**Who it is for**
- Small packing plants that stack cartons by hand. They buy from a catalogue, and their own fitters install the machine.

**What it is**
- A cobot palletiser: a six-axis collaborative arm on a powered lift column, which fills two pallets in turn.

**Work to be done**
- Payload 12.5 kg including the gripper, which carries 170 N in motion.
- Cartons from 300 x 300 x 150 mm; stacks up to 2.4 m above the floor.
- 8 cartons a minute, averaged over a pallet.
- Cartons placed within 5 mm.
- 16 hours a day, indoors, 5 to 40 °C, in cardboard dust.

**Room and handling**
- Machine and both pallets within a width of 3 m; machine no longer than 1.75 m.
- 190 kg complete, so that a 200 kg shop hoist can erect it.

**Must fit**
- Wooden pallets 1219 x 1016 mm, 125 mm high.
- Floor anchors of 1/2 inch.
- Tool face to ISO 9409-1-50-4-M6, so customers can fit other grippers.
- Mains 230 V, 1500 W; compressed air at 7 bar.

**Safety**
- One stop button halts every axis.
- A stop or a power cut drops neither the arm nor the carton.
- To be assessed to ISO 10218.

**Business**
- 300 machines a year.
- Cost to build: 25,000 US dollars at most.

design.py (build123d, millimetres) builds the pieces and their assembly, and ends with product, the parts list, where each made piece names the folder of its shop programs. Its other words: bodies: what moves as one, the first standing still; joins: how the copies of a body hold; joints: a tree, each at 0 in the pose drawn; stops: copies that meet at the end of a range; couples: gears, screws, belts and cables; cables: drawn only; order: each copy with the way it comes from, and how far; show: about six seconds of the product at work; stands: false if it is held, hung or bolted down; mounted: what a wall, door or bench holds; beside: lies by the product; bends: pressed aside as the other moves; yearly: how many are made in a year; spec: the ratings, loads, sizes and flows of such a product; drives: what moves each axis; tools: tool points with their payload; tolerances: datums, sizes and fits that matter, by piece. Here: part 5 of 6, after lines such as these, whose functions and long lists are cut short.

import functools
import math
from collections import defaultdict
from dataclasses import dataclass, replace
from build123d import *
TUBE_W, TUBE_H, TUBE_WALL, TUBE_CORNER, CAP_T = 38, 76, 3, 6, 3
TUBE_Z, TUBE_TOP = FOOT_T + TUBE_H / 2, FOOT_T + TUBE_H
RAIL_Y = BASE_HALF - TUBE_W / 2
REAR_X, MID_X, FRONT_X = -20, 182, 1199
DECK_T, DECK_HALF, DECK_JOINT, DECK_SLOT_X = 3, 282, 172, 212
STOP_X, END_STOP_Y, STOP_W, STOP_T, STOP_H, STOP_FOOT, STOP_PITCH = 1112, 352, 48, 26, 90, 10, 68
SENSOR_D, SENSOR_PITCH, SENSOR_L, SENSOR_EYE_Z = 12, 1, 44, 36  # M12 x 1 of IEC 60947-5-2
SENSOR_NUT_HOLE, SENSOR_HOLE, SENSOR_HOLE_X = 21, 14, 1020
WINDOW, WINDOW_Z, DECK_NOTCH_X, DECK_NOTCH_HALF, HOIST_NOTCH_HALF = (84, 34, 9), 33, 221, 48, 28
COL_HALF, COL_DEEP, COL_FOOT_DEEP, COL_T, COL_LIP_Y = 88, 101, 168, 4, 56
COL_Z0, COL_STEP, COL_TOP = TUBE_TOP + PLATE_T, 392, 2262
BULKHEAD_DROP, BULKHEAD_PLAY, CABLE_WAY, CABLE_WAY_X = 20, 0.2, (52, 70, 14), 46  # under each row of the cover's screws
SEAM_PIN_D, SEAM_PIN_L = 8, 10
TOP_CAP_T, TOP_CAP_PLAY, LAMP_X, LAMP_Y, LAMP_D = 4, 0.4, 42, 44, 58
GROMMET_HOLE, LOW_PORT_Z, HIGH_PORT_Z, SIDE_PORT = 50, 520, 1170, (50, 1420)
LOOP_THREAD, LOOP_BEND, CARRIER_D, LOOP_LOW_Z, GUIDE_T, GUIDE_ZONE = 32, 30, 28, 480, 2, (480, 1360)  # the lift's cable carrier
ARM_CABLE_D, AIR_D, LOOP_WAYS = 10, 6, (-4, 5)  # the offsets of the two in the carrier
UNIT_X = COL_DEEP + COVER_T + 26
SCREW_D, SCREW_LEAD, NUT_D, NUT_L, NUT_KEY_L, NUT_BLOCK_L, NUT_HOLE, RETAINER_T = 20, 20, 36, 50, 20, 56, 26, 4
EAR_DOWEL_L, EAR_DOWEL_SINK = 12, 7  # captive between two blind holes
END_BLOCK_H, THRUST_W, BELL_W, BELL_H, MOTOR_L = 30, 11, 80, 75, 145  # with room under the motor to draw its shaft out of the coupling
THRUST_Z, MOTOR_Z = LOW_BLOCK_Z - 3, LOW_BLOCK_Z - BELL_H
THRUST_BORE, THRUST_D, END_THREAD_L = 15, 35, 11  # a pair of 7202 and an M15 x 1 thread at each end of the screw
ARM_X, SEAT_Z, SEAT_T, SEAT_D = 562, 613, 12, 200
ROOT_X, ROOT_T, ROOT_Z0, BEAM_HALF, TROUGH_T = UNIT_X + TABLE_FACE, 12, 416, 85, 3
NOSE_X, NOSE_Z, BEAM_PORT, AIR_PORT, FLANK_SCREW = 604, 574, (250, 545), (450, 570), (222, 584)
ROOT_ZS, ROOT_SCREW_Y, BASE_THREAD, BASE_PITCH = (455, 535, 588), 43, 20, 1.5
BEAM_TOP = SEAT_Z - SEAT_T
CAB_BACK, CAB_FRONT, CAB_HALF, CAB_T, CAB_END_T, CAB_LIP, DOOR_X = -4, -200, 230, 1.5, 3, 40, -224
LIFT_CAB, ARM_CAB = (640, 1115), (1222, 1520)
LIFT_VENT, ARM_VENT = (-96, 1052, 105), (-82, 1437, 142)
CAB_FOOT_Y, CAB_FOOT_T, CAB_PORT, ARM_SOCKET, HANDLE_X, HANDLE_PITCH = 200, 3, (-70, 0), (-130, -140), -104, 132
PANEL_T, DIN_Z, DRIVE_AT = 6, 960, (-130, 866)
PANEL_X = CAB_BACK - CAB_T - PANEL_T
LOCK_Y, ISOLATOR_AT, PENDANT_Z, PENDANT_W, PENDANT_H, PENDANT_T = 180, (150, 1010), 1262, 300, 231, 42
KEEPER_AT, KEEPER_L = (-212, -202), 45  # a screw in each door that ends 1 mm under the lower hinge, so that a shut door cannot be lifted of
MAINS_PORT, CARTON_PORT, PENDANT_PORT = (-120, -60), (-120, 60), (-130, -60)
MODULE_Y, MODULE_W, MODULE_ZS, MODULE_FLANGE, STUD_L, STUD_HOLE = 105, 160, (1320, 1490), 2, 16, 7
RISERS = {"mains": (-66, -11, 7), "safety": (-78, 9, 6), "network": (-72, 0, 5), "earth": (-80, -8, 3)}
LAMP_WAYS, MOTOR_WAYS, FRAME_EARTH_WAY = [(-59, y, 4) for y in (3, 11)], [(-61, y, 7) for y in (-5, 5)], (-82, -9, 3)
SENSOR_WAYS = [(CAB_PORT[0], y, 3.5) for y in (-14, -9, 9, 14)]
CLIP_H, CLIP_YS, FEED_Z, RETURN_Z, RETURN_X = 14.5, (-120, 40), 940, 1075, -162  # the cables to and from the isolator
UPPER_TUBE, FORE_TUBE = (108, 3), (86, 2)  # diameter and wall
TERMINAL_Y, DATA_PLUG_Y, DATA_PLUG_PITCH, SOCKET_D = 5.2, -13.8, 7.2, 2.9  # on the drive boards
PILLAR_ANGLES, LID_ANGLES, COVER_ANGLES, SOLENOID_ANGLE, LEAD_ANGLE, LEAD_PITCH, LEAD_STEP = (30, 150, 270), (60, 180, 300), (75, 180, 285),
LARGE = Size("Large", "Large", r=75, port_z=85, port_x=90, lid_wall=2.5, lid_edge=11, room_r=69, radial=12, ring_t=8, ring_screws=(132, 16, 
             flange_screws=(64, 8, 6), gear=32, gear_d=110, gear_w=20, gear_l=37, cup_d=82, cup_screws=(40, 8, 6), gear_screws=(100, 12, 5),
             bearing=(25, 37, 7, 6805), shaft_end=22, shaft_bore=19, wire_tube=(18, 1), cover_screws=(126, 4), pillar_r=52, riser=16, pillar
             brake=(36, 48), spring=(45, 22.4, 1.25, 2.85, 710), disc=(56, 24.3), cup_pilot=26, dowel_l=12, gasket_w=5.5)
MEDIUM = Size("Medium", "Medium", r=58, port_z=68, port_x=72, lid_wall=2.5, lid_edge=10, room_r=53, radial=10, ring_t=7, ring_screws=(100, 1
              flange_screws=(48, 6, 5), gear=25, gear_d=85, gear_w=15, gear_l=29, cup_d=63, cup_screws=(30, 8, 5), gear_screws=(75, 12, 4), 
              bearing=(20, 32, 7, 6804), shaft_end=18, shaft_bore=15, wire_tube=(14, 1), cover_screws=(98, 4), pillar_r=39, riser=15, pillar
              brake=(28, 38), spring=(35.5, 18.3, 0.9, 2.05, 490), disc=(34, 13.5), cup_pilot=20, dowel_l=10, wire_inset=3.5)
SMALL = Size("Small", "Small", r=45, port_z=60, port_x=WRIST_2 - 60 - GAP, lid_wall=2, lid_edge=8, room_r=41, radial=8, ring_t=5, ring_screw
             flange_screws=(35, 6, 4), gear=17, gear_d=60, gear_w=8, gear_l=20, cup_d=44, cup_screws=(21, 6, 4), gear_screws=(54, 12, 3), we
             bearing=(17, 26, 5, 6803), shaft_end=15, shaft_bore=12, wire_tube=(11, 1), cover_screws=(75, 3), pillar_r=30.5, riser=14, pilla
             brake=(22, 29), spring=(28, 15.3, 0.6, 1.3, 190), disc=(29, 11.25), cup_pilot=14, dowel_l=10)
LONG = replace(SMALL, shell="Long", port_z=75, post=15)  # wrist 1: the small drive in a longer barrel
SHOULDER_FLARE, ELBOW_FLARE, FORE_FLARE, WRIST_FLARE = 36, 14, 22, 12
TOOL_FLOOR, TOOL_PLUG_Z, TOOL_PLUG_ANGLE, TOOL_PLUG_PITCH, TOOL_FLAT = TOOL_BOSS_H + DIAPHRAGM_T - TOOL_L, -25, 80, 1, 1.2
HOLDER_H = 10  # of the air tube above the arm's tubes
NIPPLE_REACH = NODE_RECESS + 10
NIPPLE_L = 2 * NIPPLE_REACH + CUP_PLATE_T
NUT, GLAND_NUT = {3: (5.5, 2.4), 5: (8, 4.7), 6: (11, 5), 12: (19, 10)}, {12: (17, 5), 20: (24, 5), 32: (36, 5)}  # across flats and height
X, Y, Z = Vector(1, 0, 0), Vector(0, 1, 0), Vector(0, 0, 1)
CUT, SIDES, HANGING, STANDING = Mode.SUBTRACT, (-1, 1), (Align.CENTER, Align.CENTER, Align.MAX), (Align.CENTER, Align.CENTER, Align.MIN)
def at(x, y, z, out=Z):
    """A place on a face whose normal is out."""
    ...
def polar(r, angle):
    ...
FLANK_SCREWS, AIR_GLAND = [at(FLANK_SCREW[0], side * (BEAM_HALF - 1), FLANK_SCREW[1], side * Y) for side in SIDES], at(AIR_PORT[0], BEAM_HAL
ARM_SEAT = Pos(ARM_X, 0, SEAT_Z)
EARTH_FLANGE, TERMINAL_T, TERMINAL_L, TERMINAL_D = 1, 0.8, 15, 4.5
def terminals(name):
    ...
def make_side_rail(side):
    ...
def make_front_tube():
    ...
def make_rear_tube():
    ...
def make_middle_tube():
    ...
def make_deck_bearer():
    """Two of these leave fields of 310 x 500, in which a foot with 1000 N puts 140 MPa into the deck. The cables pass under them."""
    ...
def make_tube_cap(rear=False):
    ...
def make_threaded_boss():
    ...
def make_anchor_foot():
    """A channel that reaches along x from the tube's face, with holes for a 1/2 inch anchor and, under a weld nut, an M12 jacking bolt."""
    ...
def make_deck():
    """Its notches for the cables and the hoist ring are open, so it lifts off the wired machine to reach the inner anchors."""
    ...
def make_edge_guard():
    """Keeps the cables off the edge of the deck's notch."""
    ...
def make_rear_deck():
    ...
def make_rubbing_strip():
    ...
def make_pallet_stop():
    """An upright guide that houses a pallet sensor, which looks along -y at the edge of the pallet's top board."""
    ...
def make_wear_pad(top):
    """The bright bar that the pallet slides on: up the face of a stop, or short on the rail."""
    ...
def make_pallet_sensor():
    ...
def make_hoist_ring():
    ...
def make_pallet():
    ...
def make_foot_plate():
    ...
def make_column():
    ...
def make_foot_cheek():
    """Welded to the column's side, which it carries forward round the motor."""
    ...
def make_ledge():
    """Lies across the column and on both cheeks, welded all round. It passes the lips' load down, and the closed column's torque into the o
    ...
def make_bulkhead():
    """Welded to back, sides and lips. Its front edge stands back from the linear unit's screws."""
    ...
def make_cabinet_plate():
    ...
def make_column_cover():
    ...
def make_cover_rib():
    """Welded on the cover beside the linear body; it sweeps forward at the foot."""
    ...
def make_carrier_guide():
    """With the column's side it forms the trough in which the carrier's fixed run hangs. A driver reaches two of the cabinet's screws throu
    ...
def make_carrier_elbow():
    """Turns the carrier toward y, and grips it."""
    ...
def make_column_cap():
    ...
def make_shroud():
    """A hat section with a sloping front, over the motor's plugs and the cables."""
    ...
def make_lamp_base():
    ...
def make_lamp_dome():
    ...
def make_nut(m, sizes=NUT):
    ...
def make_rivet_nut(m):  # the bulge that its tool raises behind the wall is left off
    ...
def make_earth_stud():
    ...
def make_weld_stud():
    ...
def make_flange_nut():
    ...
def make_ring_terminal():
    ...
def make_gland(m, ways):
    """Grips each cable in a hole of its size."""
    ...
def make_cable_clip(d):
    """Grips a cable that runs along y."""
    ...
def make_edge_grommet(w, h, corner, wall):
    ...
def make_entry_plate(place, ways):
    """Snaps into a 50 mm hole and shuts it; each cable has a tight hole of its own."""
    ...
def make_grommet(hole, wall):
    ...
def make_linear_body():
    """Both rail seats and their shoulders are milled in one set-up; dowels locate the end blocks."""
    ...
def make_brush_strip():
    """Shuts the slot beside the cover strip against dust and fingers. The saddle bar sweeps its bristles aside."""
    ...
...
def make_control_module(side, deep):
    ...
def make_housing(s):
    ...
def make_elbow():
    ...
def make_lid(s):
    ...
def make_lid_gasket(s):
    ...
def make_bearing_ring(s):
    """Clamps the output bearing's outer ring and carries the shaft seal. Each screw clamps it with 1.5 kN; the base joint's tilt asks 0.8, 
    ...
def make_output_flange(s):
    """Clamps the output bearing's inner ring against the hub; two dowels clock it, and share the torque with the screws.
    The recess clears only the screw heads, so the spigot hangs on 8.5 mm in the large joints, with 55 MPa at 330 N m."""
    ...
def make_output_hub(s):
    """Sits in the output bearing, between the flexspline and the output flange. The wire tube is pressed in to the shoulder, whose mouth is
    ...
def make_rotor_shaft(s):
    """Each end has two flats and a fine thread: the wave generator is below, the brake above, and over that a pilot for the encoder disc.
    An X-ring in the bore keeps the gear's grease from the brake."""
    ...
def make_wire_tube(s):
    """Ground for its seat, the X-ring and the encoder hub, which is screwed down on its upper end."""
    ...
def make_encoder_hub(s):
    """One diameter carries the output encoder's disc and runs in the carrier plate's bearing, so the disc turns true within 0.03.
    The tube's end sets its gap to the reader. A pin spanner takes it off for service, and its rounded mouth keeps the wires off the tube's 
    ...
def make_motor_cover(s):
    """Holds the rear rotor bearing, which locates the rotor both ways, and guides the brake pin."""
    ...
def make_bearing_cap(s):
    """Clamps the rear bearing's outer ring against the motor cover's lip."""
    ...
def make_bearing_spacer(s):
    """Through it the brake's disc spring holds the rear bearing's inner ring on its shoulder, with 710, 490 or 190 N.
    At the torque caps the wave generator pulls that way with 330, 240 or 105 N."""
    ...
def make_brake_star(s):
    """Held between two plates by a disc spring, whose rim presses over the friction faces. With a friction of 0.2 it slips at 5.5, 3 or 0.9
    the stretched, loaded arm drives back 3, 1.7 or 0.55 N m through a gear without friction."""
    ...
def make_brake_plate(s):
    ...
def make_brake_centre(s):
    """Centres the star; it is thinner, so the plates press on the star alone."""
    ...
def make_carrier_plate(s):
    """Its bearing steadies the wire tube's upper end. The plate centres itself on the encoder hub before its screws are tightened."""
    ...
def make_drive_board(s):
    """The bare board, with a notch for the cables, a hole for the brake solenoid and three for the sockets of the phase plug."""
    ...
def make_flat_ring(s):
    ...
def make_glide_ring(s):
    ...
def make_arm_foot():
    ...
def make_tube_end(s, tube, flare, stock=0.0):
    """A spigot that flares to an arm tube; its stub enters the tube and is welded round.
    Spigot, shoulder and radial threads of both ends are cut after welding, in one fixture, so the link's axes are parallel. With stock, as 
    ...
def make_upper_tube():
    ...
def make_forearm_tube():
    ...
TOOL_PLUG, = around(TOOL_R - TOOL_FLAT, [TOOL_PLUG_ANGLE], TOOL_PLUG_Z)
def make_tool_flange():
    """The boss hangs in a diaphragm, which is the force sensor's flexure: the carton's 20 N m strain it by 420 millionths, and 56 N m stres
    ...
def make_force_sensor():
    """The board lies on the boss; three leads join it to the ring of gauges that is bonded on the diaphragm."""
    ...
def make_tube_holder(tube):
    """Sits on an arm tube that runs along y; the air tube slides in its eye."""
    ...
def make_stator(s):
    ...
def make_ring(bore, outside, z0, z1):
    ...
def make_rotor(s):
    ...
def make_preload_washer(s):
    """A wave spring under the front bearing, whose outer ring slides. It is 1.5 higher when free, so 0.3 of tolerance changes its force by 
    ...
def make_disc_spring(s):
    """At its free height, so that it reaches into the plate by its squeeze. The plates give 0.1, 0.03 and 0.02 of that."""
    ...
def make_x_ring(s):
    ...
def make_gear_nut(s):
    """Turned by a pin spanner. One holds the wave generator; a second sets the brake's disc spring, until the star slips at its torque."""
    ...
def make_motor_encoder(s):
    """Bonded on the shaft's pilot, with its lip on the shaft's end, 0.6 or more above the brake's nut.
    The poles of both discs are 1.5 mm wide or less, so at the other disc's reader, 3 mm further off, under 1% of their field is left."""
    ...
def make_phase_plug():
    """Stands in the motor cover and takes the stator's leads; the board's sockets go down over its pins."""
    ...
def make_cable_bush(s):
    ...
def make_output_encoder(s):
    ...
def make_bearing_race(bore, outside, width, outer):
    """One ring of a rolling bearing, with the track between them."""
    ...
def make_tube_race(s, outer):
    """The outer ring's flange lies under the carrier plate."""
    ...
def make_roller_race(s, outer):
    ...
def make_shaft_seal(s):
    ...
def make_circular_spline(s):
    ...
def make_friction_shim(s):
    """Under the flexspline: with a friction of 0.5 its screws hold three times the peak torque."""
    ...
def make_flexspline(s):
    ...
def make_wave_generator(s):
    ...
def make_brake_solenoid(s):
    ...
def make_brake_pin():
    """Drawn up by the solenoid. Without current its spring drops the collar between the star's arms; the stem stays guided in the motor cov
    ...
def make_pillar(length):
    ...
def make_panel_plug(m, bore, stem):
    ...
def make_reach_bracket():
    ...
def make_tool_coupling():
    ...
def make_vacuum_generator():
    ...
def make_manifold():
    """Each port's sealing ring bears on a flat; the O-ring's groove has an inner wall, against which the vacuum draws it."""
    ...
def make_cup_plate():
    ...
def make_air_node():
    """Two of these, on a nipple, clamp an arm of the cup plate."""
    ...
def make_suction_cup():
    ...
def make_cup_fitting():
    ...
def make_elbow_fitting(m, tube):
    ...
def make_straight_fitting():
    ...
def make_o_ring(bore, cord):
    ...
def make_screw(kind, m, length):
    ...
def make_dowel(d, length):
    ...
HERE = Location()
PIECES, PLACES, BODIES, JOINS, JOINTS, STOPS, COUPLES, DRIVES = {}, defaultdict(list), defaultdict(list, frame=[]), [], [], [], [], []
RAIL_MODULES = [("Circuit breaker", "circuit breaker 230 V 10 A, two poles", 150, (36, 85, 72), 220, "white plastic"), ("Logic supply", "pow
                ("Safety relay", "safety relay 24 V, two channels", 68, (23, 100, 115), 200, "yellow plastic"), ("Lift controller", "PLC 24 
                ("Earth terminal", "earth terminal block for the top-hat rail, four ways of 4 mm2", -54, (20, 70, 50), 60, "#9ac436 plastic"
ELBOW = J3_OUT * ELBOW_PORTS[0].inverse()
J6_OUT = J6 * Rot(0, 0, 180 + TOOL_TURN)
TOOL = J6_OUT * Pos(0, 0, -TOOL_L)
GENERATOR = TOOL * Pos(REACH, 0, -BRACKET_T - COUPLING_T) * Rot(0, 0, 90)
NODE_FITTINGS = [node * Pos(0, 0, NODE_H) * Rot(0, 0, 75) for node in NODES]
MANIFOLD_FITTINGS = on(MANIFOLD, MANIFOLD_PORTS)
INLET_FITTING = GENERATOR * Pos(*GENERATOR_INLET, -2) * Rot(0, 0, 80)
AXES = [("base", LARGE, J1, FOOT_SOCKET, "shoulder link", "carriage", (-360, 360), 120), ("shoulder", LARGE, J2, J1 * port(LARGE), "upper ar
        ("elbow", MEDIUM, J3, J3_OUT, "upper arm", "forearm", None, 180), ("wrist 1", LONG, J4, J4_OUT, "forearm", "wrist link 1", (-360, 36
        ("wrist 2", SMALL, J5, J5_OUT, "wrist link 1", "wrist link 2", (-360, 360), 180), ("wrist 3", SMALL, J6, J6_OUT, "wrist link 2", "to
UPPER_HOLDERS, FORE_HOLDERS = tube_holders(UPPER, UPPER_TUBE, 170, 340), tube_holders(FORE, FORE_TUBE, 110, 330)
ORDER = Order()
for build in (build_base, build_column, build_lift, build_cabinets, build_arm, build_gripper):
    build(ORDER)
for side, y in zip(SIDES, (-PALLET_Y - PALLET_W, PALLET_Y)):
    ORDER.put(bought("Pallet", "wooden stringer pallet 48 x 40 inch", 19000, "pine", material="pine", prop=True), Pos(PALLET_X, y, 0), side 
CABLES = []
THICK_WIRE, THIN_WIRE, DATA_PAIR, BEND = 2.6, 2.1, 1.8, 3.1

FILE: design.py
def leg(body, frame, *points):
    return [(body, (frame * Pos(*p)).position) for p in points]


def cable(d, finish, stops, radius=None):
    """A cable along straight runs between its stops, with each corner bent round."""
    runs = [b[1] - a[1] for a, b in zip(stops, stops[1:])]
    ways = [run.normalized() for run in runs]
    reach = [0, *((radius or BEND * d) * math.tan(math.radians(a.get_angle(b)) / 2) for a, b in zip(ways, ways[1:])), 0]
    through = []
    for k, (run, way) in enumerate(zip(runs, ways)):
        share = min(1, run.length / max(reach[k] + reach[k + 1], 1e-6))
        for body, point in ((stops[k][0], stops[k][1] + way * reach[k] * share), (stops[k + 1][0], stops[k + 1][1] - way * reach[k + 1] * share)):
            if not through or (point - Vector(through[-1][1])).length > 0.5:
                through.append([body, [round(c, 2) for c in point], [round(c, 4) for c in way]])
    CABLES.append({"d": d, "finish": finish, "through": through})


def fixed(d, *points, finish="black rubber"):
    cable(d, finish, leg("frame", HERE, *points))


def down_the_column(y, offset=0, spread=None):
    """From the lift cabinet's floor, under the motor and down through the deck."""
    x, spread = CAB_PORT[0] + offset, y if spread is None else spread
    return [(x, y, LIFT_CAB[0] + 50), (x, y, LOW_PORT_Z + offset), (40 + offset, y, LOW_PORT_Z + offset), (40 + offset, spread, COL_Z0 + 14), (DECK_SLOT_X, spread, COL_Z0 + 14), (DECK_SLOT_X, spread, WINDOW_Z)]


def hanging_loop(offset, drop=0):
    """From the elbow on the column's side down the trough, round a bend of 100, and up to the elbow on the cantilever; drop leaves out the elbows."""
    start, end, y = SIDE_PORT[0] + offset, BEAM_PORT[0] - offset, (COL_HALF + LOOP_BEND, BEAM_HALF - 1 + LOOP_BEND)
    bend = [((start + end) / 2 + u, y[u > 0], LOOP_LOW_Z + v) for u, v in (polar((end - start) / 2, 180 + 30 * k) for k in range(7))]
    return leg("frame", HERE, (start, y[0], SIDE_PORT[1] - drop), bend[0]) + leg("carriage", HERE, *bend[1:], (end, y[1], BEAM_PORT[1] - drop))


def through_carrier(offset):
    return leg("frame", HERE, (SIDE_PORT[0] + offset, 0, SIDE_PORT[1])) + hanging_loop(offset) + leg("carriage", HERE, (BEAM_PORT[0] - offset, 2 * offset, BEAM_PORT[1]))


def off_terminal(name, k=0, body="frame"):
    return leg(body, terminals(name)[k], *[(TERMINAL_L + run, 0, TERMINAL_D / 2 + 0.1) for run in (0, 12)])


def earth_wire(first, points, last):
    cable(3, "#9ac436 plastic", first + leg("frame", HERE, *points) + last[::-1])


TERMINAL_X, LOW_ROW, TOP_ROW, DRIVE_LOW = PANEL_X - 45, DIN_Z - 42, DIN_Z + 42, DRIVE_AT[1] - 78
BREAKER_Y, SUPPLY_Y, RELAY_Y, PLC_Y, EARTH_Y = (module[2] for module in RAIL_MODULES)

INSIDE_DOOR, UNDER_ROOF, (ISOLATOR_Y, ISOLATOR_Z) = DOOR_X + CAB_T + CLIP_H, LIFT_CAB[1] - CAB_END_T - CLIP_H, ISOLATOR_AT
cable(9, "black rubber", leg("lift door", HERE, (DOOR_X + 40, ISOLATOR_Y, ISOLATOR_Z - 20), (DOOR_X + 40, ISOLATOR_Y, FEED_Z), (INSIDE_DOOR, 80, FEED_Z), (INSIDE_DOOR, -165, FEED_Z), (INSIDE_DOOR, -165, 880))
      + leg("frame", HERE, (-176, -172, 790), (-176, -172, 715), (*MAINS_PORT, 715), (*MAINS_PORT, 570), (-60, 0, LOW_PORT_Z - 8), *down_the_column(0, -8)[2:], (FRONT_X + 22, 0, WINDOW_Z)))
cable(7, "black rubber", leg("lift door", HERE, (DOOR_X + 46, ISOLATOR_Y, ISOLATOR_Z + 20), (DOOR_X + 46, ISOLATOR_Y, RETURN_Z), (INSIDE_DOOR, 80, RETURN_Z), (INSIDE_DOOR, -165, RETURN_Z), (INSIDE_DOOR, -165, 975))
      + leg("frame", HERE, (RETURN_X, -172, 975), (RETURN_X, -172, UNDER_ROOF), (RETURN_X, BREAKER_Y, UNDER_ROOF), (TERMINAL_X, BREAKER_Y, UNDER_ROOF), (TERMINAL_X, BREAKER_Y, TOP_ROW)))
earth_wire(off_terminal("mains"), [(MAINS_PORT[0] - 12, MAINS_PORT[1] + 12, 675), (MAINS_PORT[0] - 5, MAINS_PORT[1] + 5, 675)], leg("frame", HERE, (MAINS_PORT[0] - 5, MAINS_PORT[1] + 5, LIFT_CAB[0] + 10)))
earth_wire(off_terminal("lift cabinet"), [(-185, -175, 665)], off_terminal("lift door", body="lift door"))
earth_wire(off_terminal("lift cabinet", 1), [(-85, -90, 690), *down_the_column(FRAME_EARTH_WAY[1], FRAME_EARTH_WAY[0] - CAB_PORT[0], -36)[:4]], off_terminal("column"))
earth_wire(off_terminal("column", 1), [(DECK_SLOT_X, -22, COL_Z0 + 6), (DECK_SLOT_X, -22, TUBE_Z)], off_terminal("base"))
earth_wire(off_terminal("arm cabinet"), [(-185, -175, ARM_CAB[0] + 25)], off_terminal("arm door", body="arm door"))
earth_wire(off_terminal("arm cabinet", 1), [(-80, -95, 1260)], leg("frame", HERE, (-80, -95, 1320)))
EARTH_LOW, EARTH_TOP, (MAINS_UP, SAFETY_UP, NETWORK_UP, EARTH_UP) = DIN_Z - 35, DIN_Z + 35, (way[:2] for way in RISERS.values())
earth_wire(off_terminal("lift cabinet", 2), [(-150, -85, 700), (-38, EARTH_Y - 5, 860)], leg("frame", HERE, (-38, EARTH_Y - 5, EARTH_LOW)))
earth_wire(leg("frame", HERE, (-26, EARTH_Y + 5, EARTH_LOW)), [(-26, EARTH_Y + 5, 850), (-26, SUPPLY_Y + 10, 850)], leg("frame", HERE, (-26, SUPPLY_Y + 10, DIN_Z - 62)))
earth_wire(leg("frame", HERE, (-38, EARTH_Y - 5, EARTH_TOP)), [(-38, EARTH_Y - 5, 1020), (-38, DRIVE_AT[0] + 15, 1020)], leg("frame", HERE, (-38, DRIVE_AT[0] + 15, DRIVE_AT[1] + 78)))
earth_wire(leg("frame", HERE, (-50, EARTH_Y + 5, EARTH_TOP)), [(-50, EARTH_Y + 5, 1055), (*EARTH_UP, 1085), (*EARTH_UP, 1248), (-165, -30, 1248)], off_terminal("arm cabinet", 2))
fixed(3.5, (CAB_PORT[0] - 8, 20, DIN_Z - 50), (CAB_PORT[0] - 8, 20, 840), (*CARTON_PORT, 760), (*CARTON_PORT, 570), (-60, 9, LOW_PORT_Z - 12), *down_the_column(9, -12, 19)[2:], (FRONT_X + 22, 19, WINDOW_Z))
for x, colour in ((-30, "red"), (-33, "black")):
    fixed(1.5, (x, CAB_HALF - 22, 1384), (x, MODULE_Y + MODULE_W / 2, 1384), finish=f"{colour} plastic")
fixed(5, (TERMINAL_X + 14, BREAKER_Y, LOW_ROW), (TERMINAL_X + 14, BREAKER_Y, 870), (TERMINAL_X + 14, SUPPLY_Y, 870), (TERMINAL_X + 14, SUPPLY_Y, DIN_Z - 62))
fixed(7, (TERMINAL_X + 25, BREAKER_Y, LOW_ROW), (TERMINAL_X + 25, BREAKER_Y, 740), (TERMINAL_X + 25, DRIVE_AT[0] + 18, 740), (TERMINAL_X + 25, DRIVE_AT[0] + 18, DRIVE_LOW))
fixed(7, (TERMINAL_X, BREAKER_Y, LOW_ROW), (TERMINAL_X, BREAKER_Y, 880), (-140, BREAKER_Y, 880), (-140, BREAKER_Y, 1060), (*MAINS_UP, 1060), (*MAINS_UP, 1275), (TERMINAL_X, -70, 1275), (TERMINAL_X, -70, 1320))
for x, y0, z0, y1, z1 in ((-90, SUPPLY_Y, DIN_Z - 62, RELAY_Y, DIN_Z - 50), (-64, SUPPLY_Y, DIN_Z - 62, PLC_Y + 34, DIN_Z - 50)):
    fixed(4, (x, y0, z0), (x, y0, 875), (x, y1, 875), (x, y1, z1), finish="blue plastic")
for x, y, finish in ((-100, RELAY_Y, "yellow plastic"), (-80, PLC_Y - 32, "green plastic")):
    fixed(5, (x, y, DIN_Z + 50), (x, y, 1038), (x, DRIVE_AT[0] + 15, 1038), (x, DRIVE_AT[0] + 15, DRIVE_AT[1] + 78), finish=finish)
fixed(6, (-78, RELAY_Y, DIN_Z + 50), (-78, RELAY_Y, 1075), (*SAFETY_UP, 1075), (*SAFETY_UP, 1285), (-60, 70, 1285), (-60, 70, 1320), finish="yellow plastic")
fixed(5, (*NETWORK_UP, DIN_Z + 50), (*NETWORK_UP, 1270), (-40, 90, 1270), (-40, 90, 1320), finish="green plastic")
cable(7, "black rubber", leg("arm door", HERE, (DOOR_X - 24, -110, PENDANT_Z), (DOOR_X - 24, -110, 1200), (DOOR_X - 24, -195, 1150))
      + leg("frame", HERE, (-205, -150, 1135), (*PENDANT_PORT, 1135), (*PENDANT_PORT, 1262), (-60, 130, 1262), (-60, 130, 1320)))
fixed(8, (-40, MODULE_W / 2 - MODULE_Y, 1440), (-40, MODULE_Y - MODULE_W / 2, 1440), finish="red plastic")
fixed(8, (-25, 150, 1320), (-25, 150, 1262), (-25, -60, 1290), (*ARM_SOCKET, 1290), (*ARM_SOCKET, ARM_CAB[0] + 12))
for side in SIDES:
    (x, y, _), plug = MOTOR_WAYS[side > 0], (UNIT_X + 56, side * 13)
    fixed(7, (x - 20 + 12 * side, DRIVE_AT[0] + 18, DRIVE_LOW), (x - 20 + 12 * side, DRIVE_AT[0] + 18, 715 + side * 6), (x, y, 715 + side * 6), (x, y, LOW_PORT_Z + 9), (50, y, LOW_PORT_Z + 9), (50, y, 380), (50, side * 47, 320),
          (50, side * 47, 272), (plug[0], side * 47, 272), (*plug, 228), (*plug, MOTOR_Z - MOTOR_L + 73), finish="orange plastic" if side > 0 else "grey plastic")
    x, y, _ = LAMP_WAYS[side > 0]
    fixed(4, (LAMP_X, side * LAMP_Y, COL_TOP - 12), (LAMP_X, side * LAMP_Y, COL_TOP - 50), (28, y, COL_TOP - 130), (28, y, HIGH_PORT_Z - 8), (x, y, HIGH_PORT_Z - 8), (x, y, DIN_Z + 50))
    y = side * SENSOR_WAYS[2][1]
    fixed(3.5, (CAB_PORT[0], y, DIN_Z - 50), *down_the_column(y), (700, y, WINDOW_Z), (SENSOR_HOLE_X, side * 150, TUBE_Z), (SENSOR_HOLE_X, side * RAIL_Y, TUBE_Z), (STOP_X, side * RAIL_Y, TUBE_Z), (STOP_X, side * RAIL_Y, TUBE_TOP - 10))
    y = side * SENSOR_WAYS[3][1]
    fixed(3.5, (CAB_PORT[0], y, DIN_Z - 50), *down_the_column(y), (FRONT_X, y, WINDOW_Z), (FRONT_X, side * END_STOP_Y, WINDOW_Z), (FRONT_X, side * END_STOP_Y, TUBE_TOP - 10))

PLUG_END = Vector(*ARM_SOCKET, ARM_CAB[0] - 22) + Vector(*polar(52, 50))
cable(CARRIER_D, "black plastic", hanging_loop(0, LOOP_BEND))
cable(ARM_CABLE_D, "black rubber", leg("frame", HERE, PLUG_END, PLUG_END + Vector(*polar(25, 50)), (-22, -8, HIGH_PORT_Z + 6), (SIDE_PORT[0] + LOOP_WAYS[0], -8, HIGH_PORT_Z + 6)) + through_carrier(LOOP_WAYS[0])
      + leg("carriage", HERE, (440, 0, 570), (ARM_X, 0, 571), (ARM_X, 0, BEAM_TOP)))


def through_holders(body, places):
    return [stop for place in places for stop in leg(body, place, (0, -25, HOLDER_H), (0, 25, HOLDER_H))]


cable(AIR_D, "black rubber", leg("frame", HERE, (FRONT_X + 22, 28, WINDOW_Z), *[(x, 28, z) for x, _, z in down_the_column(0, 20)[:2:-1]], (60, 20, COL_STEP - 30), (60, 20, 1200)) + through_carrier(LOOP_WAYS[1])
      + leg("carriage", AIR_GLAND, (0, 0, -45), (0, 0, 10)))
# From its gland on, the air tube hangs in slack loops behind the arm
cable(AIR_D, "black rubber", leg("carriage", AIR_GLAND, (0, 0, 10), (0, 0, 100)) + leg("carriage", HERE, (440, 200, 710))
      + leg("upper arm", HERE, (440, 10, 780)) + leg("upper arm", UPPER_HOLDERS[0], (0, -110, HOLDER_H)) + through_holders("upper arm", UPPER_HOLDERS) + leg("upper arm", UPPER_HOLDERS[1], (0, 80, HOLDER_H))
      + leg("upper arm", HERE, (210, 50, 1190)) + leg("forearm", HERE, (210, 130, 1310)) + leg("forearm", FORE_HOLDERS[0], (0, -90, HOLDER_H)) + through_holders("forearm", FORE_HOLDERS)
      + leg("forearm", FORE_HOLDERS[1], (0, 70, HOLDER_H)) + leg("forearm", HERE, (740, 160, 1355))
      + leg("tool", HERE, (850, 70, 1360), (880, 0, 1275), (1020, -100, 1290)) + leg("tool", INLET_FITTING, (50, 0, 10), (16, 0, 10)), 60)

# Each wire of a lead: its colour, and its place in the bundle
WIRES = (("red", (0, 1.4)), ("black", (0, -1.4)), ("grey", (-2, 0)))


def down_the_tube(k, wire):
    """From a joint's terminal or data plug, over the carrier plate and down the wire tube."""
    _, s, frame, out, link, output, *_ = AXES[k]
    (x, y), top = WIRES[wire][1], s.carrier_top + 2.5
    end = (s.terminal_x - 3, math.copysign(TERMINAL_Y, y)) if y else (s.terminal_x - 0.5, DATA_PLUG_Y)
    return leg(link, frame, (*end, s.board_top + 3), (end[0], max(end[1], DATA_PLUG_Y + 2), top), (x, y, top), (x, y, s.board_z - 4), (x, y, -3))


def out_of_port(k, wire):
    """From a joint's terminal or data plug, through the board's notch and down the pocket to the axis of the side port."""
    _, s, frame, _, link, *_ = AXES[k]
    (z, y), notch = WIRES[wire][1], s.room_r - s.wire_inset
    if y:
        start = [(x, math.copysign(TERMINAL_Y, y), s.board_top + 4) for x in (s.terminal_x + 3, notch)]
    else:
        start = [(s.terminal_x - 0.5 + DATA_PLUG_PITCH, DATA_PLUG_Y, s.board_top + high) for high in (3, 13)] + [(notch, 0, s.board_top + high) for high in (13, 0)]
    return leg(link, frame, *start, (s.room_r + 10, y, s.port_z + z), (s.port_x, y, s.port_z + z))


for wire, (colour, (u, v)) in enumerate(WIRES):
    thick, thin = (THICK_WIRE, THIN_WIRE) if v else (DATA_PAIR, DATA_PAIR)
    cable(thick, f"{colour} plastic", down_the_tube(0, wire) + leg("carriage", ARM_SEAT, (u, v, 12)))
    cable(thick, f"{colour} plastic", out_of_port(0, wire) + down_the_tube(1, wire)[-2::-1])
    cable(thick, f"{colour} plastic", out_of_port(1, wire) + out_of_port(2, wire)[::-1])
    cable(thick, f"{colour} plastic", down_the_tube(2, wire) + leg("forearm", ELBOW, (u, v, u)) + out_of_port(3, wire)[::-1])
    for k in (3, 4):
        cable(thin, f"{colour} plastic", down_the_tube(k, wire)[:-1] + out_of_port(k + 1, wire)[::-1])
    cable(thin, f"{colour} plastic", down_the_tube(5, wire) + leg("tool", J6_OUT, (u, v, -22), (u - 12, 2 * v, TOOL_FLOOR + 18), (u - 12, 2 * v, TOOL_FLOOR + 8)))
for _, s, frame, _, link, *_ in AXES:
    for k, colour in zip((-1, 0, 1), ("red", "yellow", "blue")):
        x, y = 1.6 * k, s.lead_r + (0.8 if k else -1.4)
        cable(2, f"{colour} plastic", leg(link, frame, (x, y, s.stator_top), (x, y, s.cover_top + 4.5)))
    root, tip = Vector(*polar(s.pin_r, SOLENOID_ANGLE)), Vector(*polar(s.pin_r, SOLENOID_ANGLE - 90)).normalized()
    for side, colour in zip(SIDES, ("red", "black")):
        cable(1.2, f"{colour} plastic", leg(link, frame, *[root + root.normalized() * side + tip * along + Z * (s.board_top + z) for along, z in ((5.4, 8.5), (12, 8.5), (12, 3))]))

# Tool and gripper
cable(4, "grey plastic", leg("tool", J6_OUT * TOOL_PLUG, (0, 0, -8)) + leg("tool", J6_OUT, *[(*polar(14, TOOL_PLUG_ANGLE), z) for z in (TOOL_PLUG_Z, TOOL_FLOOR + 8)]))
cable(4, "black rubber", leg("tool", J6_OUT * TOOL_PLUG, (0, 0, 12), (0, 0, 26)) + leg("tool", TOOL, (44, 54, -18), (90, 40, -26)) + leg("tool", GENERATOR, (38, 50, -14), (38, 21, -14)))
for fitting, elbow in zip(MANIFOLD_FITTINGS[1:] + MANIFOLD_FITTINGS[:1], NODE_FITTINGS):
    cable(6, "black rubber", leg("tool", fitting, (0, 0, 13), (0, 0, 62)) + leg("tool", elbow, (44, 0, 10), (16, 0, 10)))


def copies(name, piece):
    return [place * piece for place in PLACES[name]]


if __name__ == "__main__":
    assembly = Compound(children=[
        *copies("Rear tube", make_rear_tube()),  # Rear tube
        *copies("Right rail", make_side_rail(-1)),  # Right rail
        *copies("Left rail", make_side_rail(1)),  # Left rail
        *copies("Middle tube", make_middle_tube()),  # Middle tube
        *copies("Front tube", make_front_tube()),  # Front tube
        *copies("Deck bearer", make_deck_bearer()),  # Deck bearer
        *copies("Rear tube cap", make_tube_cap(rear=True)),  # Rear tube cap
        *copies("Tube cap", make_tube_cap()),  # Tube cap
        *copies("Threaded boss", make_threaded_boss()),  # Threaded boss
        *copies("Anchor foot", make_anchor_foot()),  # Anchor foot
        *copies("Jacking nut", make_nut(12)),  # Jacking nut
        *copies("Earth stud", make_earth_stud()),  # Earth stud
        *copies("Ring terminal", make_ring_terminal()),  # Ring terminal
        *copies("Earth nut", make_nut(5)),  # Earth nut
        *copies("Rivet nut M4", make_rivet_nut(4)),  # Rivet nut M4
        *copies("Rivet nut M5", make_rivet_nut(5)),  # Rivet nut M5
        *copies("Rivet nut M6", make_rivet_nut(6)),  # Rivet nut M6
        *copies("Window grommet", make_edge_grommet(*WINDOW, TUBE_WALL)),  # Window grommet
        *copies("Small grommet", make_grommet(SENSOR_HOLE, TUBE_WALL)),  # Small grommet
        *copies("Rubbing strip", make_rubbing_strip()),  # Rubbing strip
        *copies("Sunk screw M4x10", make_screw("Sunk", 4, 10)),  # Sunk screw M4x10
        *copies("Pallet stop", make_pallet_stop()),  # Pallet stop
        *copies("Pallet sensor", make_pallet_sensor()),  # Pallet sensor
        *copies("Sensor nut", make_nut(SENSOR_D, GLAND_NUT)),  # Sensor nut
        *copies("Washer M6", make_ring(6.4, 12, 0, 1.6)),  # Washer M6
        *copies("Button screw M6x20", make_screw("Button", 6, 20)),  # Button screw M6x20
        *copies("Wear pad", make_wear_pad(STOP_H - 8)),  # Wear pad
        *copies("Wear block", make_wear_pad(-6)),  # Wear block
        *copies("Sunk screw M6x20", make_screw("Sunk", 6, 20)),  # Sunk screw M6x20
        *copies("Deck", make_deck()),  # Deck
        *copies("Edge guard", make_edge_guard()),  # Edge guard
        *copies("Rear deck", make_rear_deck()),  # Rear deck
        *copies("Button screw M5x10", make_screw("Button", 5, 10)),  # Button screw M5x10
        *copies("Hoist ring", make_hoist_ring()),  # Hoist ring
        *copies("Foot plate", make_foot_plate()),  # Foot plate
        *copies("Column", make_column()),  # Column
        *copies("Foot cheek", make_foot_cheek()),  # Foot cheek
        *copies("Ledge", make_ledge()),  # Ledge
        *copies("Bulkhead", make_bulkhead()),  # Bulkhead
        *copies("Bulkhead grommet", make_edge_grommet(*CABLE_WAY, COL_T)),  # Bulkhead grommet
        *copies("Cabinet plate", make_cabinet_plate()),  # Cabinet plate
        *copies("Grommet", make_grommet(GROMMET_HOLE, COL_T)),  # Grommet
        *copies("Carrier guide", make_carrier_guide()),  # Carrier guide
        *copies("Carrier elbow", make_carrier_elbow()),  # Carrier elbow
        *copies("Elbow nut", make_nut(LOOP_THREAD, GLAND_NUT)),  # Elbow nut
        *copies("Column cap", make_column_cap()),  # Column cap
        *copies("Lamp base", make_lamp_base()),  # Lamp base
        *copies("Lamp dome", make_lamp_dome()),  # Lamp dome
        *copies("Lock nut", make_nut(20, GLAND_NUT)),  # Lock nut
        *copies("Washer M10", make_ring(10.5, 20, 0, 2)),  # Washer M10
        *copies("Hex screw M10x30", make_screw("Hex", 10, 30)),  # Hex screw M10x30
        *copies("Linear body", make_linear_body()),  # Linear body
        *copies("Dowel 4x16", make_dowel(4, 16)),  # Dowel 4x16
        *copies("Brush strip", make_brush_strip()),  # Brush strip
        *copies("Guide rail", make_guide_rail()),  # Guide rail
        *copies("Cap screw M4x14", make_screw("Cap", 4, 14)),  # Cap screw M4x14
        *copies("Nut block", make_nut_block()),  # Nut block
        *copies("Ball screw", make_ball_screw()),  # Ball screw
        *copies("Ball nut", make_ball_nut()),  # Ball nut
        *copies("Nut key", make_key(NUT_KEY_L)),  # Nut key
        *copies("Nut retainer", make_nut_retainer()),  # Nut retainer
        *copies("Ear dowel", make_dowel(4, EAR_DOWEL_L)),  # Ear dowel
        *copies("Grease seal", make_o_ring(3, 1)),  # Grease seal
        *copies("Nut nipple", make_nut_nipple()),  # Nut nipple
        *copies("Saddle bar", make_saddle_bar()),  # Saddle bar
        *copies("Button screw M4x16", make_screw("Button", 4, 16)),  # Button screw M4x16
        *copies("Runner block", make_runner_block()),  # Runner block
        *copies("Runner nipple", make_runner_nipple()),  # Runner nipple
        *copies("Button screw M4x14", make_screw("Button", 4, 14)),  # Button screw M4x14
        *copies("Lower block", make_lower_block()),  # Lower block
        *copies("Thrust bearing outer", make_bearing_race(THRUST_BORE, THRUST_D, THRUST_W, True)),  # Thrust bearing outer
        *copies("Thrust bearing inner", make_bearing_race(THRUST_BORE, THRUST_D, THRUST_W, False)),  # Thrust bearing inner
        *copies("Coupling housing", make_coupling_housing()),  # Coupling housing
        *copies("Cap screw M5x30", make_screw("Cap", 5, 30)),  # Cap screw M5x30
        *copies("Buffer", make_buffer()),  # Buffer
        *copies("Cap screw M5x40", make_screw("Cap", 5, 40)),  # Cap screw M5x40
        *copies("Screw nut", make_ring(THRUST_BORE, 21, -8, 0)),  # Screw nut
        *copies("Screw key", make_key(12)),  # Screw key
        *copies("Bellows coupling", make_bellows_coupling()),  # Bellows coupling
        *copies("Lift motor shaft", make_lift_motor_shaft()),  # Lift motor shaft
        *copies("Lift motor", make_lift_motor()),  # Lift motor
        *copies("Cap screw M6x20", make_screw("Cap", 6, 20)),  # Cap screw M6x20
        *copies("Set screw M5x10", make_screw("Set", 5, 10)),  # Set screw M5x10
        *copies("Cover strip", make_cover_strip()),  # Cover strip
        *copies("Upper block", make_upper_block()),  # Upper block
        *copies("Bearing sleeve", make_bearing_sleeve()),  # Bearing sleeve
        *copies("Top bearing outer", make_bearing_race(THRUST_BORE, THRUST_D, THRUST_W, True)),  # Top bearing outer
        *copies("Top bearing inner", make_bearing_race(THRUST_BORE, THRUST_D, THRUST_W, False)),  # Top bearing inner
        *copies("Inner spacer", make_pair_spacer(False)),  # Inner spacer
        *copies("Outer spacer", make_pair_spacer(True)),  # Outer spacer
        *copies("Buffer post", make_buffer_post()),  # Buffer post
        *copies("Set screw M4x6", make_screw("Set", 4, 6)),  # Set screw M4x6
        *copies("Eye plate", make_eye_plate()),  # Eye plate
        *copies("Sunk screw M8x35", make_screw("Sunk", 8, 35)),  # Sunk screw M8x35
        *copies("Lifting eye", make_hoist_ring()),  # Lifting eye
        *copies("Table", make_table()),  # Table
        *copies("Cap screw M5x20", make_screw("Cap", 5, 20)),  # Cap screw M5x20
        *copies("Dowel 8x20", make_dowel(8, 20)),  # Dowel 8x20
        *copies("Column cover", make_column_cover()),  # Column cover
        *copies("Cover rib", make_cover_rib()),  # Cover rib
        *copies("Seam pin", make_ring(SEAM_PIN_D - 3, SEAM_PIN_D, -SEAM_PIN_L, 0)),  # Seam pin
        *copies("Cap screw M6x14", make_screw("Cap", 6, 14)),  # Cap screw M6x14
        *copies("Button screw M6x14", make_screw("Button", 6, 14)),  # Button screw M6x14
        *copies("Shroud", make_shroud()),  # Shroud
        *copies("Root plate", make_root_plate()),  # Root plate
        *copies("Right beam half", make_beam_half(-1)),  # Right beam half
        *copies("Left beam half", make_beam_half(1)),  # Left beam half
        *copies("Nose plate", make_nose_plate()),  # Nose plate
        *copies("Seat plate", make_seat_plate()),  # Seat plate
        *copies("Base connector", make_panel_plug(BASE_THREAD, ARM_CABLE_D, SEAT_T)),  # Base connector
        *copies("Air gland", make_gland(12, [(0, AIR_D)])),  # Air gland
        *copies("Cap screw M8x25", make_screw("Cap", 8, 25)),  # Cap screw M8x25
        *copies("Beam cover", make_beam_cover()),  # Beam cover
        *copies("Lift cabinet shell", make_cabinet_shell(LIFT_CAB, LIFT_VENT)),  # Lift cabinet shell
        *copies("Lift cabinet floor", make_lift_cabinet_floor()),  # Lift cabinet floor
        *copies("Lift cabinet roof", make_lift_cabinet_roof()),  # Lift cabinet roof
        *copies("Hinge pin", make_hinge_pin()),  # Hinge pin
        *copies("Lift door seal", make_door_seal(LIFT_CAB)),  # Lift door seal
        *copies("Floor entry plate", make_entry_plate(at(*CAB_PORT, LIFT_CAB[0], -Z), [*MOTOR_WAYS, *SENSOR_WAYS, FRAME_EARTH_WAY])),  # Floor entry plate
        *copies("Roof entry plate", make_entry_plate(at(*CAB_PORT, LIFT_CAB[1]), [*RISERS.values(), *LAMP_WAYS])),  # Roof entry plate
        *copies("Lift cabinet grille", make_filter_grille(LIFT_VENT[2])),  # Lift cabinet grille
        *copies("Mains gland", make_gland(20, [(0, 9)])),  # Mains gland
        *copies("Sensor gland", make_gland(12, [(0, 3.5)])),  # Sensor gland
        *copies("Small lock nut", make_nut(12, GLAND_NUT)),  # Small lock nut
        *copies("Mounting panel", make_mounting_panel()),  # Mounting panel
        *copies("Cabinet nut", make_nut(6)),  # Cabinet nut

        *copies("Weld stud", make_weld_stud()),  # Weld stud
        *copies("Flange nut", make_flange_nut()),  # Flange nut
        *copies("Cable clip 7", make_cable_clip(7)),  # Cable clip 7
        *copies("Button screw M6x12", make_screw("Button", 6, 12)),  # Button screw M6x12
        *copies("Arm cabinet shell", make_cabinet_shell(ARM_CAB, ARM_VENT)),  # Arm cabinet shell
        *copies("Arm cabinet floor", make_arm_cabinet_floor()),  # Arm cabinet floor
        *copies("Arm cabinet roof", make_arm_cabinet_roof()),  # Arm cabinet roof
        *copies("Arm door seal", make_door_seal(ARM_CAB)),  # Arm door seal
        *copies("Arm entry plate", make_entry_plate(at(*CAB_PORT, ARM_CAB[0], -Z), RISERS.values())),  # Arm entry plate
        *copies("Cabinet foot", make_cabinet_foot()),  # Cabinet foot
        *copies("Arm cabinet grille", make_filter_grille(ARM_VENT[2])),  # Arm cabinet grille
        *copies("Fan grille", make_filter_grille(ARM_VENT[2])),  # Fan grille
        *copies("Cabinet fan", make_cabinet_fan()),  # Cabinet fan
        *copies("Blanking plug", make_blanking_plug()),  # Blanking plug
        *copies("Pendant gland", make_gland(20, [(0, 7)])),  # Pendant gland
        *copies("Handle", make_handle()),  # Handle
        *copies("Arm socket", make_arm_socket()),  # Arm socket
        *copies("Arm controller", make_control_module(1, 70)),  # Arm controller
        *copies("Arm supply", make_control_module(-1, 90)),  # Arm supply
        *copies("Servo drive", make_servo_drive()),  # Servo drive
        *copies("Top-hat rail", make_top_hat_rail()),  # Top-hat rail
        *copies("Button screw M4x8", make_screw("Button", 4, 8)),  # Button screw M4x8
        *copies("Button screw M4x6", make_screw("Button", 4, 6)),  # Button screw M4x6
        *copies("Circuit breaker", make_rail_module(*RAIL_MODULES[0][3])),  # Circuit breaker
        *copies("Logic supply", make_rail_module(*RAIL_MODULES[1][3])),  # Logic supply
        *copies("Safety relay", make_rail_module(*RAIL_MODULES[2][3])),  # Safety relay
        *copies("Lift controller", make_rail_module(*RAIL_MODULES[3][3])),  # Lift controller
        *copies("Earth terminal", make_rail_module(*RAIL_MODULES[4][3])),  # Earth terminal
        *copies("Lift cabinet door", make_cabinet_door(LIFT_CAB)),  # Lift cabinet door
        *copies("Hinge socket", make_hinge_socket()),  # Hinge socket
        *copies("Isolator", make_isolator()),  # Isolator
        *copies("Isolator knob", make_isolator_knob()),  # Isolator knob
        *copies("Button screw M3x14", make_screw("Button", 3, 14)),  # Button screw M3x14
        *copies("Nut M3", make_nut(3)),  # Nut M3
        *copies("Cable clip 9", make_cable_clip(9)),  # Cable clip 9
        *copies("Lock housing", make_lock_housing()),  # Lock housing
        *copies("Lock spindle", make_lock_spindle()),  # Lock spindle
        *copies("Lock cam", make_lock_cam()),  # Lock cam
        *copies("Door buffer", make_door_buffer()),  # Door buffer
        *copies("Button screw M5x45", make_screw("Button", 5, KEEPER_L)),  # Button screw M5x45
        *copies("Arm cabinet door", make_cabinet_door(ARM_CAB)),  # Arm cabinet door
        *copies("Pendant cradle", make_pendant_cradle()),  # Pendant cradle
        *copies("Pendant", make_pendant()),  # Pendant
        *copies("Stop button", make_stop_button()),  # Stop button
        *copies("Pendant screen", make_pendant_screen()),  # Pendant screen
        *copies("Arm foot", make_arm_foot()),  # Arm foot
        *copies("Large housing", make_housing(LARGE)),  # Large housing
        *copies("Large stator", make_stator(LARGE)),  # Large stator
        *copies("Large rotor shaft", make_rotor_shaft(LARGE)),  # Large rotor shaft
        *copies("Large X-ring", make_x_ring(LARGE)),  # Large X-ring
        *copies("Large rotor", make_rotor(LARGE)),  # Large rotor
        *copies("Large rotor bearing outer", make_bearing_race(*LARGE.bearing[:3], True)),  # Large rotor bearing outer
        *copies("Large rotor bearing inner", make_bearing_race(*LARGE.bearing[:3], False)),  # Large rotor bearing inner
        *copies("Large preload washer", make_preload_washer(LARGE)),  # Large preload washer
        *copies("Large motor cover", make_motor_cover(LARGE)),  # Large motor cover
        *copies("Large bearing cap", make_bearing_cap(LARGE)),  # Large bearing cap
        *copies("Large bearing spacer", make_bearing_spacer(LARGE)),  # Large bearing spacer
        *copies("Phase plug", make_phase_plug()),  # Phase plug
        *copies("Cap screw M4x12", make_screw("Cap", 4, 12)),  # Cap screw M4x12
        *copies("Large wave generator", make_wave_generator(LARGE)),  # Large wave generator
        *copies("Large gear nut", make_gear_nut(LARGE)),  # Large gear nut
        *copies("Large circular spline", make_circular_spline(LARGE)),  # Large circular spline
        *copies("Large output hub", make_output_hub(LARGE)),  # Large output hub
        *copies("Large output bearing outer", make_roller_race(LARGE, True)),  # Large output bearing outer
        *copies("Large output bearing inner", make_roller_race(LARGE, False)),  # Large output bearing inner
        *copies("Dowel 6x12", make_dowel(6, 12)),  # Dowel 6x12
        *copies("Large friction shim", make_friction_shim(LARGE)),  # Large friction shim
        *copies("Large flexspline", make_flexspline(LARGE)),  # Large flexspline
        *copies("Cap screw M6x16", make_screw("Cap", 6, 16)),  # Cap screw M6x16
        *copies("Large wire tube", make_wire_tube(LARGE)),  # Large wire tube
        *copies("Large bearing ring", make_bearing_ring(LARGE)),  # Large bearing ring
        *copies("Large shaft seal", make_shaft_seal(LARGE)),  # Large shaft seal
        *copies("Sunk screw M4x16", make_screw("Sunk", 4, 16)),  # Sunk screw M4x16
        *copies("Large output flange", make_output_flange(LARGE)),  # Large output flange
        *copies("Large cable bush", make_cable_bush(LARGE)),  # Large cable bush
        *copies("Large glide ring", make_glide_ring(LARGE)),  # Large glide ring
        *copies("Cap screw M6x30", make_screw("Cap", 6, 30)),  # Cap screw M6x30
        *copies("Large brake plate", make_brake_plate(LARGE)),  # Large brake plate
        *copies("Large brake centre", make_brake_centre(LARGE)),  # Large brake centre
        *copies("Large brake star", make_brake_star(LARGE)),  # Large brake star
        *copies("Large disc spring", make_disc_spring(LARGE)),  # Large disc spring
        *copies("Large motor encoder", make_motor_encoder(LARGE)),  # Large motor encoder
        *copies("Pillar M3x11", make_pillar(11)),  # Pillar M3x11
        *copies("Pillar M3x14", make_pillar(14)),  # Pillar M3x14
        *copies("Pillar M3x15", make_pillar(15)),  # Pillar M3x15
        *copies("Pillar M3x16", make_pillar(16)),  # Pillar M3x16
        *copies("Large drive board", make_drive_board(LARGE)),  # Large drive board
        *copies("Large output encoder", make_output_encoder(LARGE)),  # Large output encoder
        *copies("Large encoder hub", make_encoder_hub(LARGE)),  # Large encoder hub
        *copies("Large tube bearing outer", make_tube_race(LARGE, True)),  # Large tube bearing outer
        *copies("Large tube bearing inner", make_tube_race(LARGE, False)),  # Large tube bearing inner
        *copies("Large carrier plate", make_carrier_plate(LARGE)),  # Large carrier plate
        *copies("Large brake solenoid", make_brake_solenoid(LARGE)),  # Large brake solenoid
        *copies("Large brake pin", make_brake_pin()),  # Large brake pin
        *copies("Button screw M3x8", make_screw("Button", 3, 8)),  # Button screw M3x8
        *copies("Large lid gasket", make_lid_gasket(LARGE)),  # Large lid gasket
        *copies("Large lid", make_lid(LARGE)),  # Large lid
        *copies("Medium housing", make_housing(MEDIUM)),  # Medium housing
        *copies("Medium stator", make_stator(MEDIUM)),  # Medium stator
        *copies("Medium rotor shaft", make_rotor_shaft(MEDIUM)),  # Medium rotor shaft
        *copies("Medium X-ring", make_x_ring(MEDIUM)),  # Medium X-ring
        *copies("Medium rotor", make_rotor(MEDIUM)),  # Medium rotor
        *copies("Medium rotor bearing outer", make_bearing_race(*MEDIUM.bearing[:3], True)),  # Medium rotor bearing outer
        *copies("Medium rotor bearing inner", make_bearing_race(*MEDIUM.bearing[:3], False)),  # Medium rotor bearing inner
        *copies("Medium preload washer", make_preload_washer(MEDIUM)),  # Medium preload washer
        *copies("Medium motor cover", make_motor_cover(MEDIUM)),  # Medium motor cover
        *copies("Medium bearing cap", make_bearing_cap(MEDIUM)),  # Medium bearing cap
        *copies("Medium bearing spacer", make_bearing_spacer(MEDIUM)),  # Medium bearing spacer
        *copies("Medium wave generator", make_wave_generator(MEDIUM)),  # Medium wave generator
        *copies("Medium gear nut", make_gear_nut(MEDIUM)),  # Medium gear nut
        *copies("Medium circular spline", make_circular_spline(MEDIUM)),  # Medium circular spline
        *copies("Cap screw M4x25", make_screw("Cap", 4, 25)),  # Cap screw M4x25
        *copies("Medium output hub", make_output_hub(MEDIUM)),  # Medium output hub
        *copies("Medium output bearing outer", make_roller_race(MEDIUM, True)),  # Medium output bearing outer
        *copies("Medium output bearing inner", make_roller_race(MEDIUM, False)),  # Medium output bearing inner
        *copies("Dowel 5x10", make_dowel(5, 10)),  # Dowel 5x10
        *copies("Medium friction shim", make_friction_shim(MEDIUM)),  # Medium friction shim
        *copies("Medium flexspline", make_flexspline(MEDIUM)),  # Medium flexspline
        *copies("Cap screw M5x16", make_screw("Cap", 5, 16)),  # Cap screw M5x16
        *copies("Medium wire tube", make_wire_tube(MEDIUM)),  # Medium wire tube
        *copies("Medium bearing ring", make_bearing_ring(MEDIUM)),  # Medium bearing ring
        *copies("Medium shaft seal", make_shaft_seal(MEDIUM)),  # Medium shaft seal
        *copies("Sunk screw M4x12", make_screw("Sunk", 4, 12)),  # Sunk screw M4x12
        *copies("Medium output flange", make_output_flange(MEDIUM)),  # Medium output flange
        *copies("Medium cable bush", make_cable_bush(MEDIUM)),  # Medium cable bush
        *copies("Medium glide ring", make_glide_ring(MEDIUM)),  # Medium glide ring
        *copies("Cap screw M5x25", make_screw("Cap", 5, 25)),  # Cap screw M5x25
        *copies("Medium brake plate", make_brake_plate(MEDIUM)),  # Medium brake plate
        *copies("Medium brake centre", make_brake_centre(MEDIUM)),  # Medium brake centre
        *copies("Medium brake star", make_brake_star(MEDIUM)),  # Medium brake star
        *copies("Medium disc spring", make_disc_spring(MEDIUM)),  # Medium disc spring
        *copies("Medium motor encoder", make_motor_encoder(MEDIUM)),  # Medium motor encoder
        *copies("Medium drive board", make_drive_board(MEDIUM)),  # Medium drive board
        *copies("Medium output encoder", make_output_encoder(MEDIUM)),  # Medium output encoder
        *copies("Medium encoder hub", make_encoder_hub(MEDIUM)),  # Medium encoder hub
        *copies("Medium tube bearing outer", make_tube_race(MEDIUM, True)),  # Medium tube bearing outer
        *copies("Medium tube bearing inner", make_tube_race(MEDIUM, False)),  # Medium tube bearing inner
        *copies("Medium carrier plate", make_carrier_plate(MEDIUM)),  # Medium carrier plate
        *copies("Medium brake solenoid", make_brake_solenoid(MEDIUM)),  # Medium brake solenoid
        *copies("Medium brake pin", make_brake_pin()),  # Medium brake pin
        *copies("Medium lid gasket", make_lid_gasket(MEDIUM)),  # Medium lid gasket
        *copies("Medium lid", make_lid(MEDIUM)),  # Medium lid
        *copies("Long housing", make_housing(LONG)),  # Long housing
        *copies("Small stator", make_stator(SMALL)),  # Small stator
        *copies("Small rotor shaft", make_rotor_shaft(SMALL)),  # Small rotor shaft
        *copies("Small X-ring", make_x_ring(SMALL)),  # Small X-ring
        *copies("Small rotor", make_rotor(SMALL)),  # Small rotor
        *copies("Small rotor bearing outer", make_bearing_race(*SMALL.bearing[:3], True)),  # Small rotor bearing outer
        *copies("Small rotor bearing inner", make_bearing_race(*SMALL.bearing[:3], False)),  # Small rotor bearing inner
        *copies("Small preload washer", make_preload_washer(SMALL)),  # Small preload washer
        *copies("Small motor cover", make_motor_cover(SMALL)),  # Small motor cover
        *copies("Small bearing cap", make_bearing_cap(SMALL)),  # Small bearing cap
        *copies("Small bearing spacer", make_bearing_spacer(SMALL)),  # Small bearing spacer
        *copies("Cap screw M3x10", make_screw("Cap", 3, 10)),  # Cap screw M3x10
        *copies("Small wave generator", make_wave_generator(SMALL)),  # Small wave generator
        *copies("Small gear nut", make_gear_nut(SMALL)),  # Small gear nut
        *copies("Small circular spline", make_circular_spline(SMALL)),  # Small circular spline
        *copies("Cap screw M3x14", make_screw("Cap", 3, 14)),  # Cap screw M3x14
        *copies("Small output hub", make_output_hub(SMALL)),  # Small output hub
        *copies("Small output bearing outer", make_roller_race(SMALL, True)),  # Small output bearing outer
        *copies("Small output bearing inner", make_roller_race(SMALL, False)),  # Small output bearing inner
        *copies("Dowel 4x10", make_dowel(4, 10)),  # Dowel 4x10
        *copies("Small friction shim", make_friction_shim(SMALL)),  # Small friction shim
        *copies("Small flexspline", make_flexspline(SMALL)),  # Small flexspline
        *copies("Small wire tube", make_wire_tube(SMALL)),  # Small wire tube
        *copies("Small bearing ring", make_bearing_ring(SMALL)),  # Small bearing ring
        *copies("Small shaft seal", make_shaft_seal(SMALL)),  # Small shaft seal
        *copies("Sunk screw M3x12", make_screw("Sunk", 3, 12)),  # Sunk screw M3x12
        *copies("Sunk screw M3x10", make_screw("Sunk", 3, 10)),  # Sunk screw M3x10
        *copies("Small output flange", make_output_flange(SMALL)),  # Small output flange
        *copies("Small cable bush", make_cable_bush(SMALL)),  # Small cable bush
        *copies("Small glide ring", make_glide_ring(SMALL)),  # Small glide ring
        *copies("Cap screw M4x20", make_screw("Cap", 4, 20)),  # Cap screw M4x20
        *copies("Small brake plate", make_brake_plate(SMALL)),  # Small brake plate
        *copies("Small brake centre", make_brake_centre(SMALL)),  # Small brake centre
        *copies("Small brake star", make_brake_star(SMALL)),  # Small brake star
        *copies("Small disc spring", make_disc_spring(SMALL)),  # Small disc spring
        *copies("Small motor encoder", make_motor_encoder(SMALL)),  # Small motor encoder
        *copies("Small drive board", make_drive_board(SMALL)),  # Small drive board
        *copies("Small output encoder", make_output_encoder(SMALL)),  # Small output encoder
        *copies("Small encoder hub", make_encoder_hub(SMALL)),  # Small encoder hub
        *copies("Small tube bearing outer", make_tube_race(SMALL, True)),  # Small tube bearing outer
        *copies("Small tube bearing inner", make_tube_race(SMALL, False)),  # Small tube bearing inner
        *copies("Small carrier plate", make_carrier_plate(SMALL)),  # Small carrier plate
        *copies("Small lid gasket", make_lid_gasket(SMALL)),  # Small lid gasket
        *copies("Small lid", make_lid(SMALL)),  # Small lid
        *copies("Small housing", make_housing(SMALL)),  # Small housing
        *copies("Pillar M3x10", make_pillar(10)),  # Pillar M3x10
        *copies("Small brake solenoid", make_brake_solenoid(SMALL)),  # Small brake solenoid
        *copies("Small brake pin", make_brake_pin()),  # Small brake pin
        *copies("Large flat ring", make_flat_ring(LARGE)),  # Large flat ring
        *copies("Upper tube", make_upper_tube()),  # Upper tube
        *copies("Shoulder tube end", make_tube_end(LARGE, UPPER_TUBE, SHOULDER_FLARE)),  # Shoulder tube end
        *copies("Elbow tube end", make_tube_end(MEDIUM, UPPER_TUBE, ELBOW_FLARE)),  # Elbow tube end
        *copies("Medium flat ring", make_flat_ring(MEDIUM)),  # Medium flat ring
        *copies("Elbow", make_elbow()),  # Elbow
        *copies("Forearm tube", make_forearm_tube()),  # Forearm tube
        *copies("Forearm tube end", make_tube_end(MEDIUM, FORE_TUBE, FORE_FLARE)),  # Forearm tube end
        *copies("Wrist tube end", make_tube_end(SMALL, FORE_TUBE, WRIST_FLARE)),  # Wrist tube end
        *copies("Small flat ring", make_flat_ring(SMALL)),  # Small flat ring
        *copies("Tool flange", make_tool_flange()),  # Tool flange
        *copies("Force sensor", make_force_sensor()),  # Force sensor
        *copies("Tool socket", make_panel_plug(8, 4.6, 8)),  # Tool socket
        *copies("Tool flat ring", make_flat_ring(SMALL)),  # Tool flat ring
        *copies("Upper tube holder", make_tube_holder(UPPER_TUBE)),  # Upper tube holder
        *copies("Forearm tube holder", make_tube_holder(FORE_TUBE)),  # Forearm tube holder
        *copies("Reach bracket", make_reach_bracket()),  # Reach bracket
        *copies("Tool coupling", make_tool_coupling()),  # Tool coupling
        *copies("Vacuum generator", make_vacuum_generator()),  # Vacuum generator
        *copies("Inlet elbow", make_elbow_fitting(5, AIR_D)),  # Inlet elbow
        *copies("Manifold", make_manifold()),  # Manifold
        *copies("Manifold seal", make_o_ring(12, 1.5)),  # Manifold seal
        *copies("Manifold fitting", make_straight_fitting()),  # Manifold fitting
        *copies("Cup plate", make_cup_plate()),  # Cup plate
        *copies("Node nipple", make_ring(6, 10, NIPPLE_REACH - NIPPLE_L, NIPPLE_REACH)),  # Node nipple
        *copies("Air node", make_air_node()),  # Air node
        *copies("Node elbow", make_elbow_fitting(10, 6)),  # Node elbow
        *copies("Cup fitting", make_cup_fitting()),  # Cup fitting
        *copies("Suction cup", make_suction_cup()),  # Suction cup
        *copies("Pallet", make_pallet()),  # Pallet
    ])
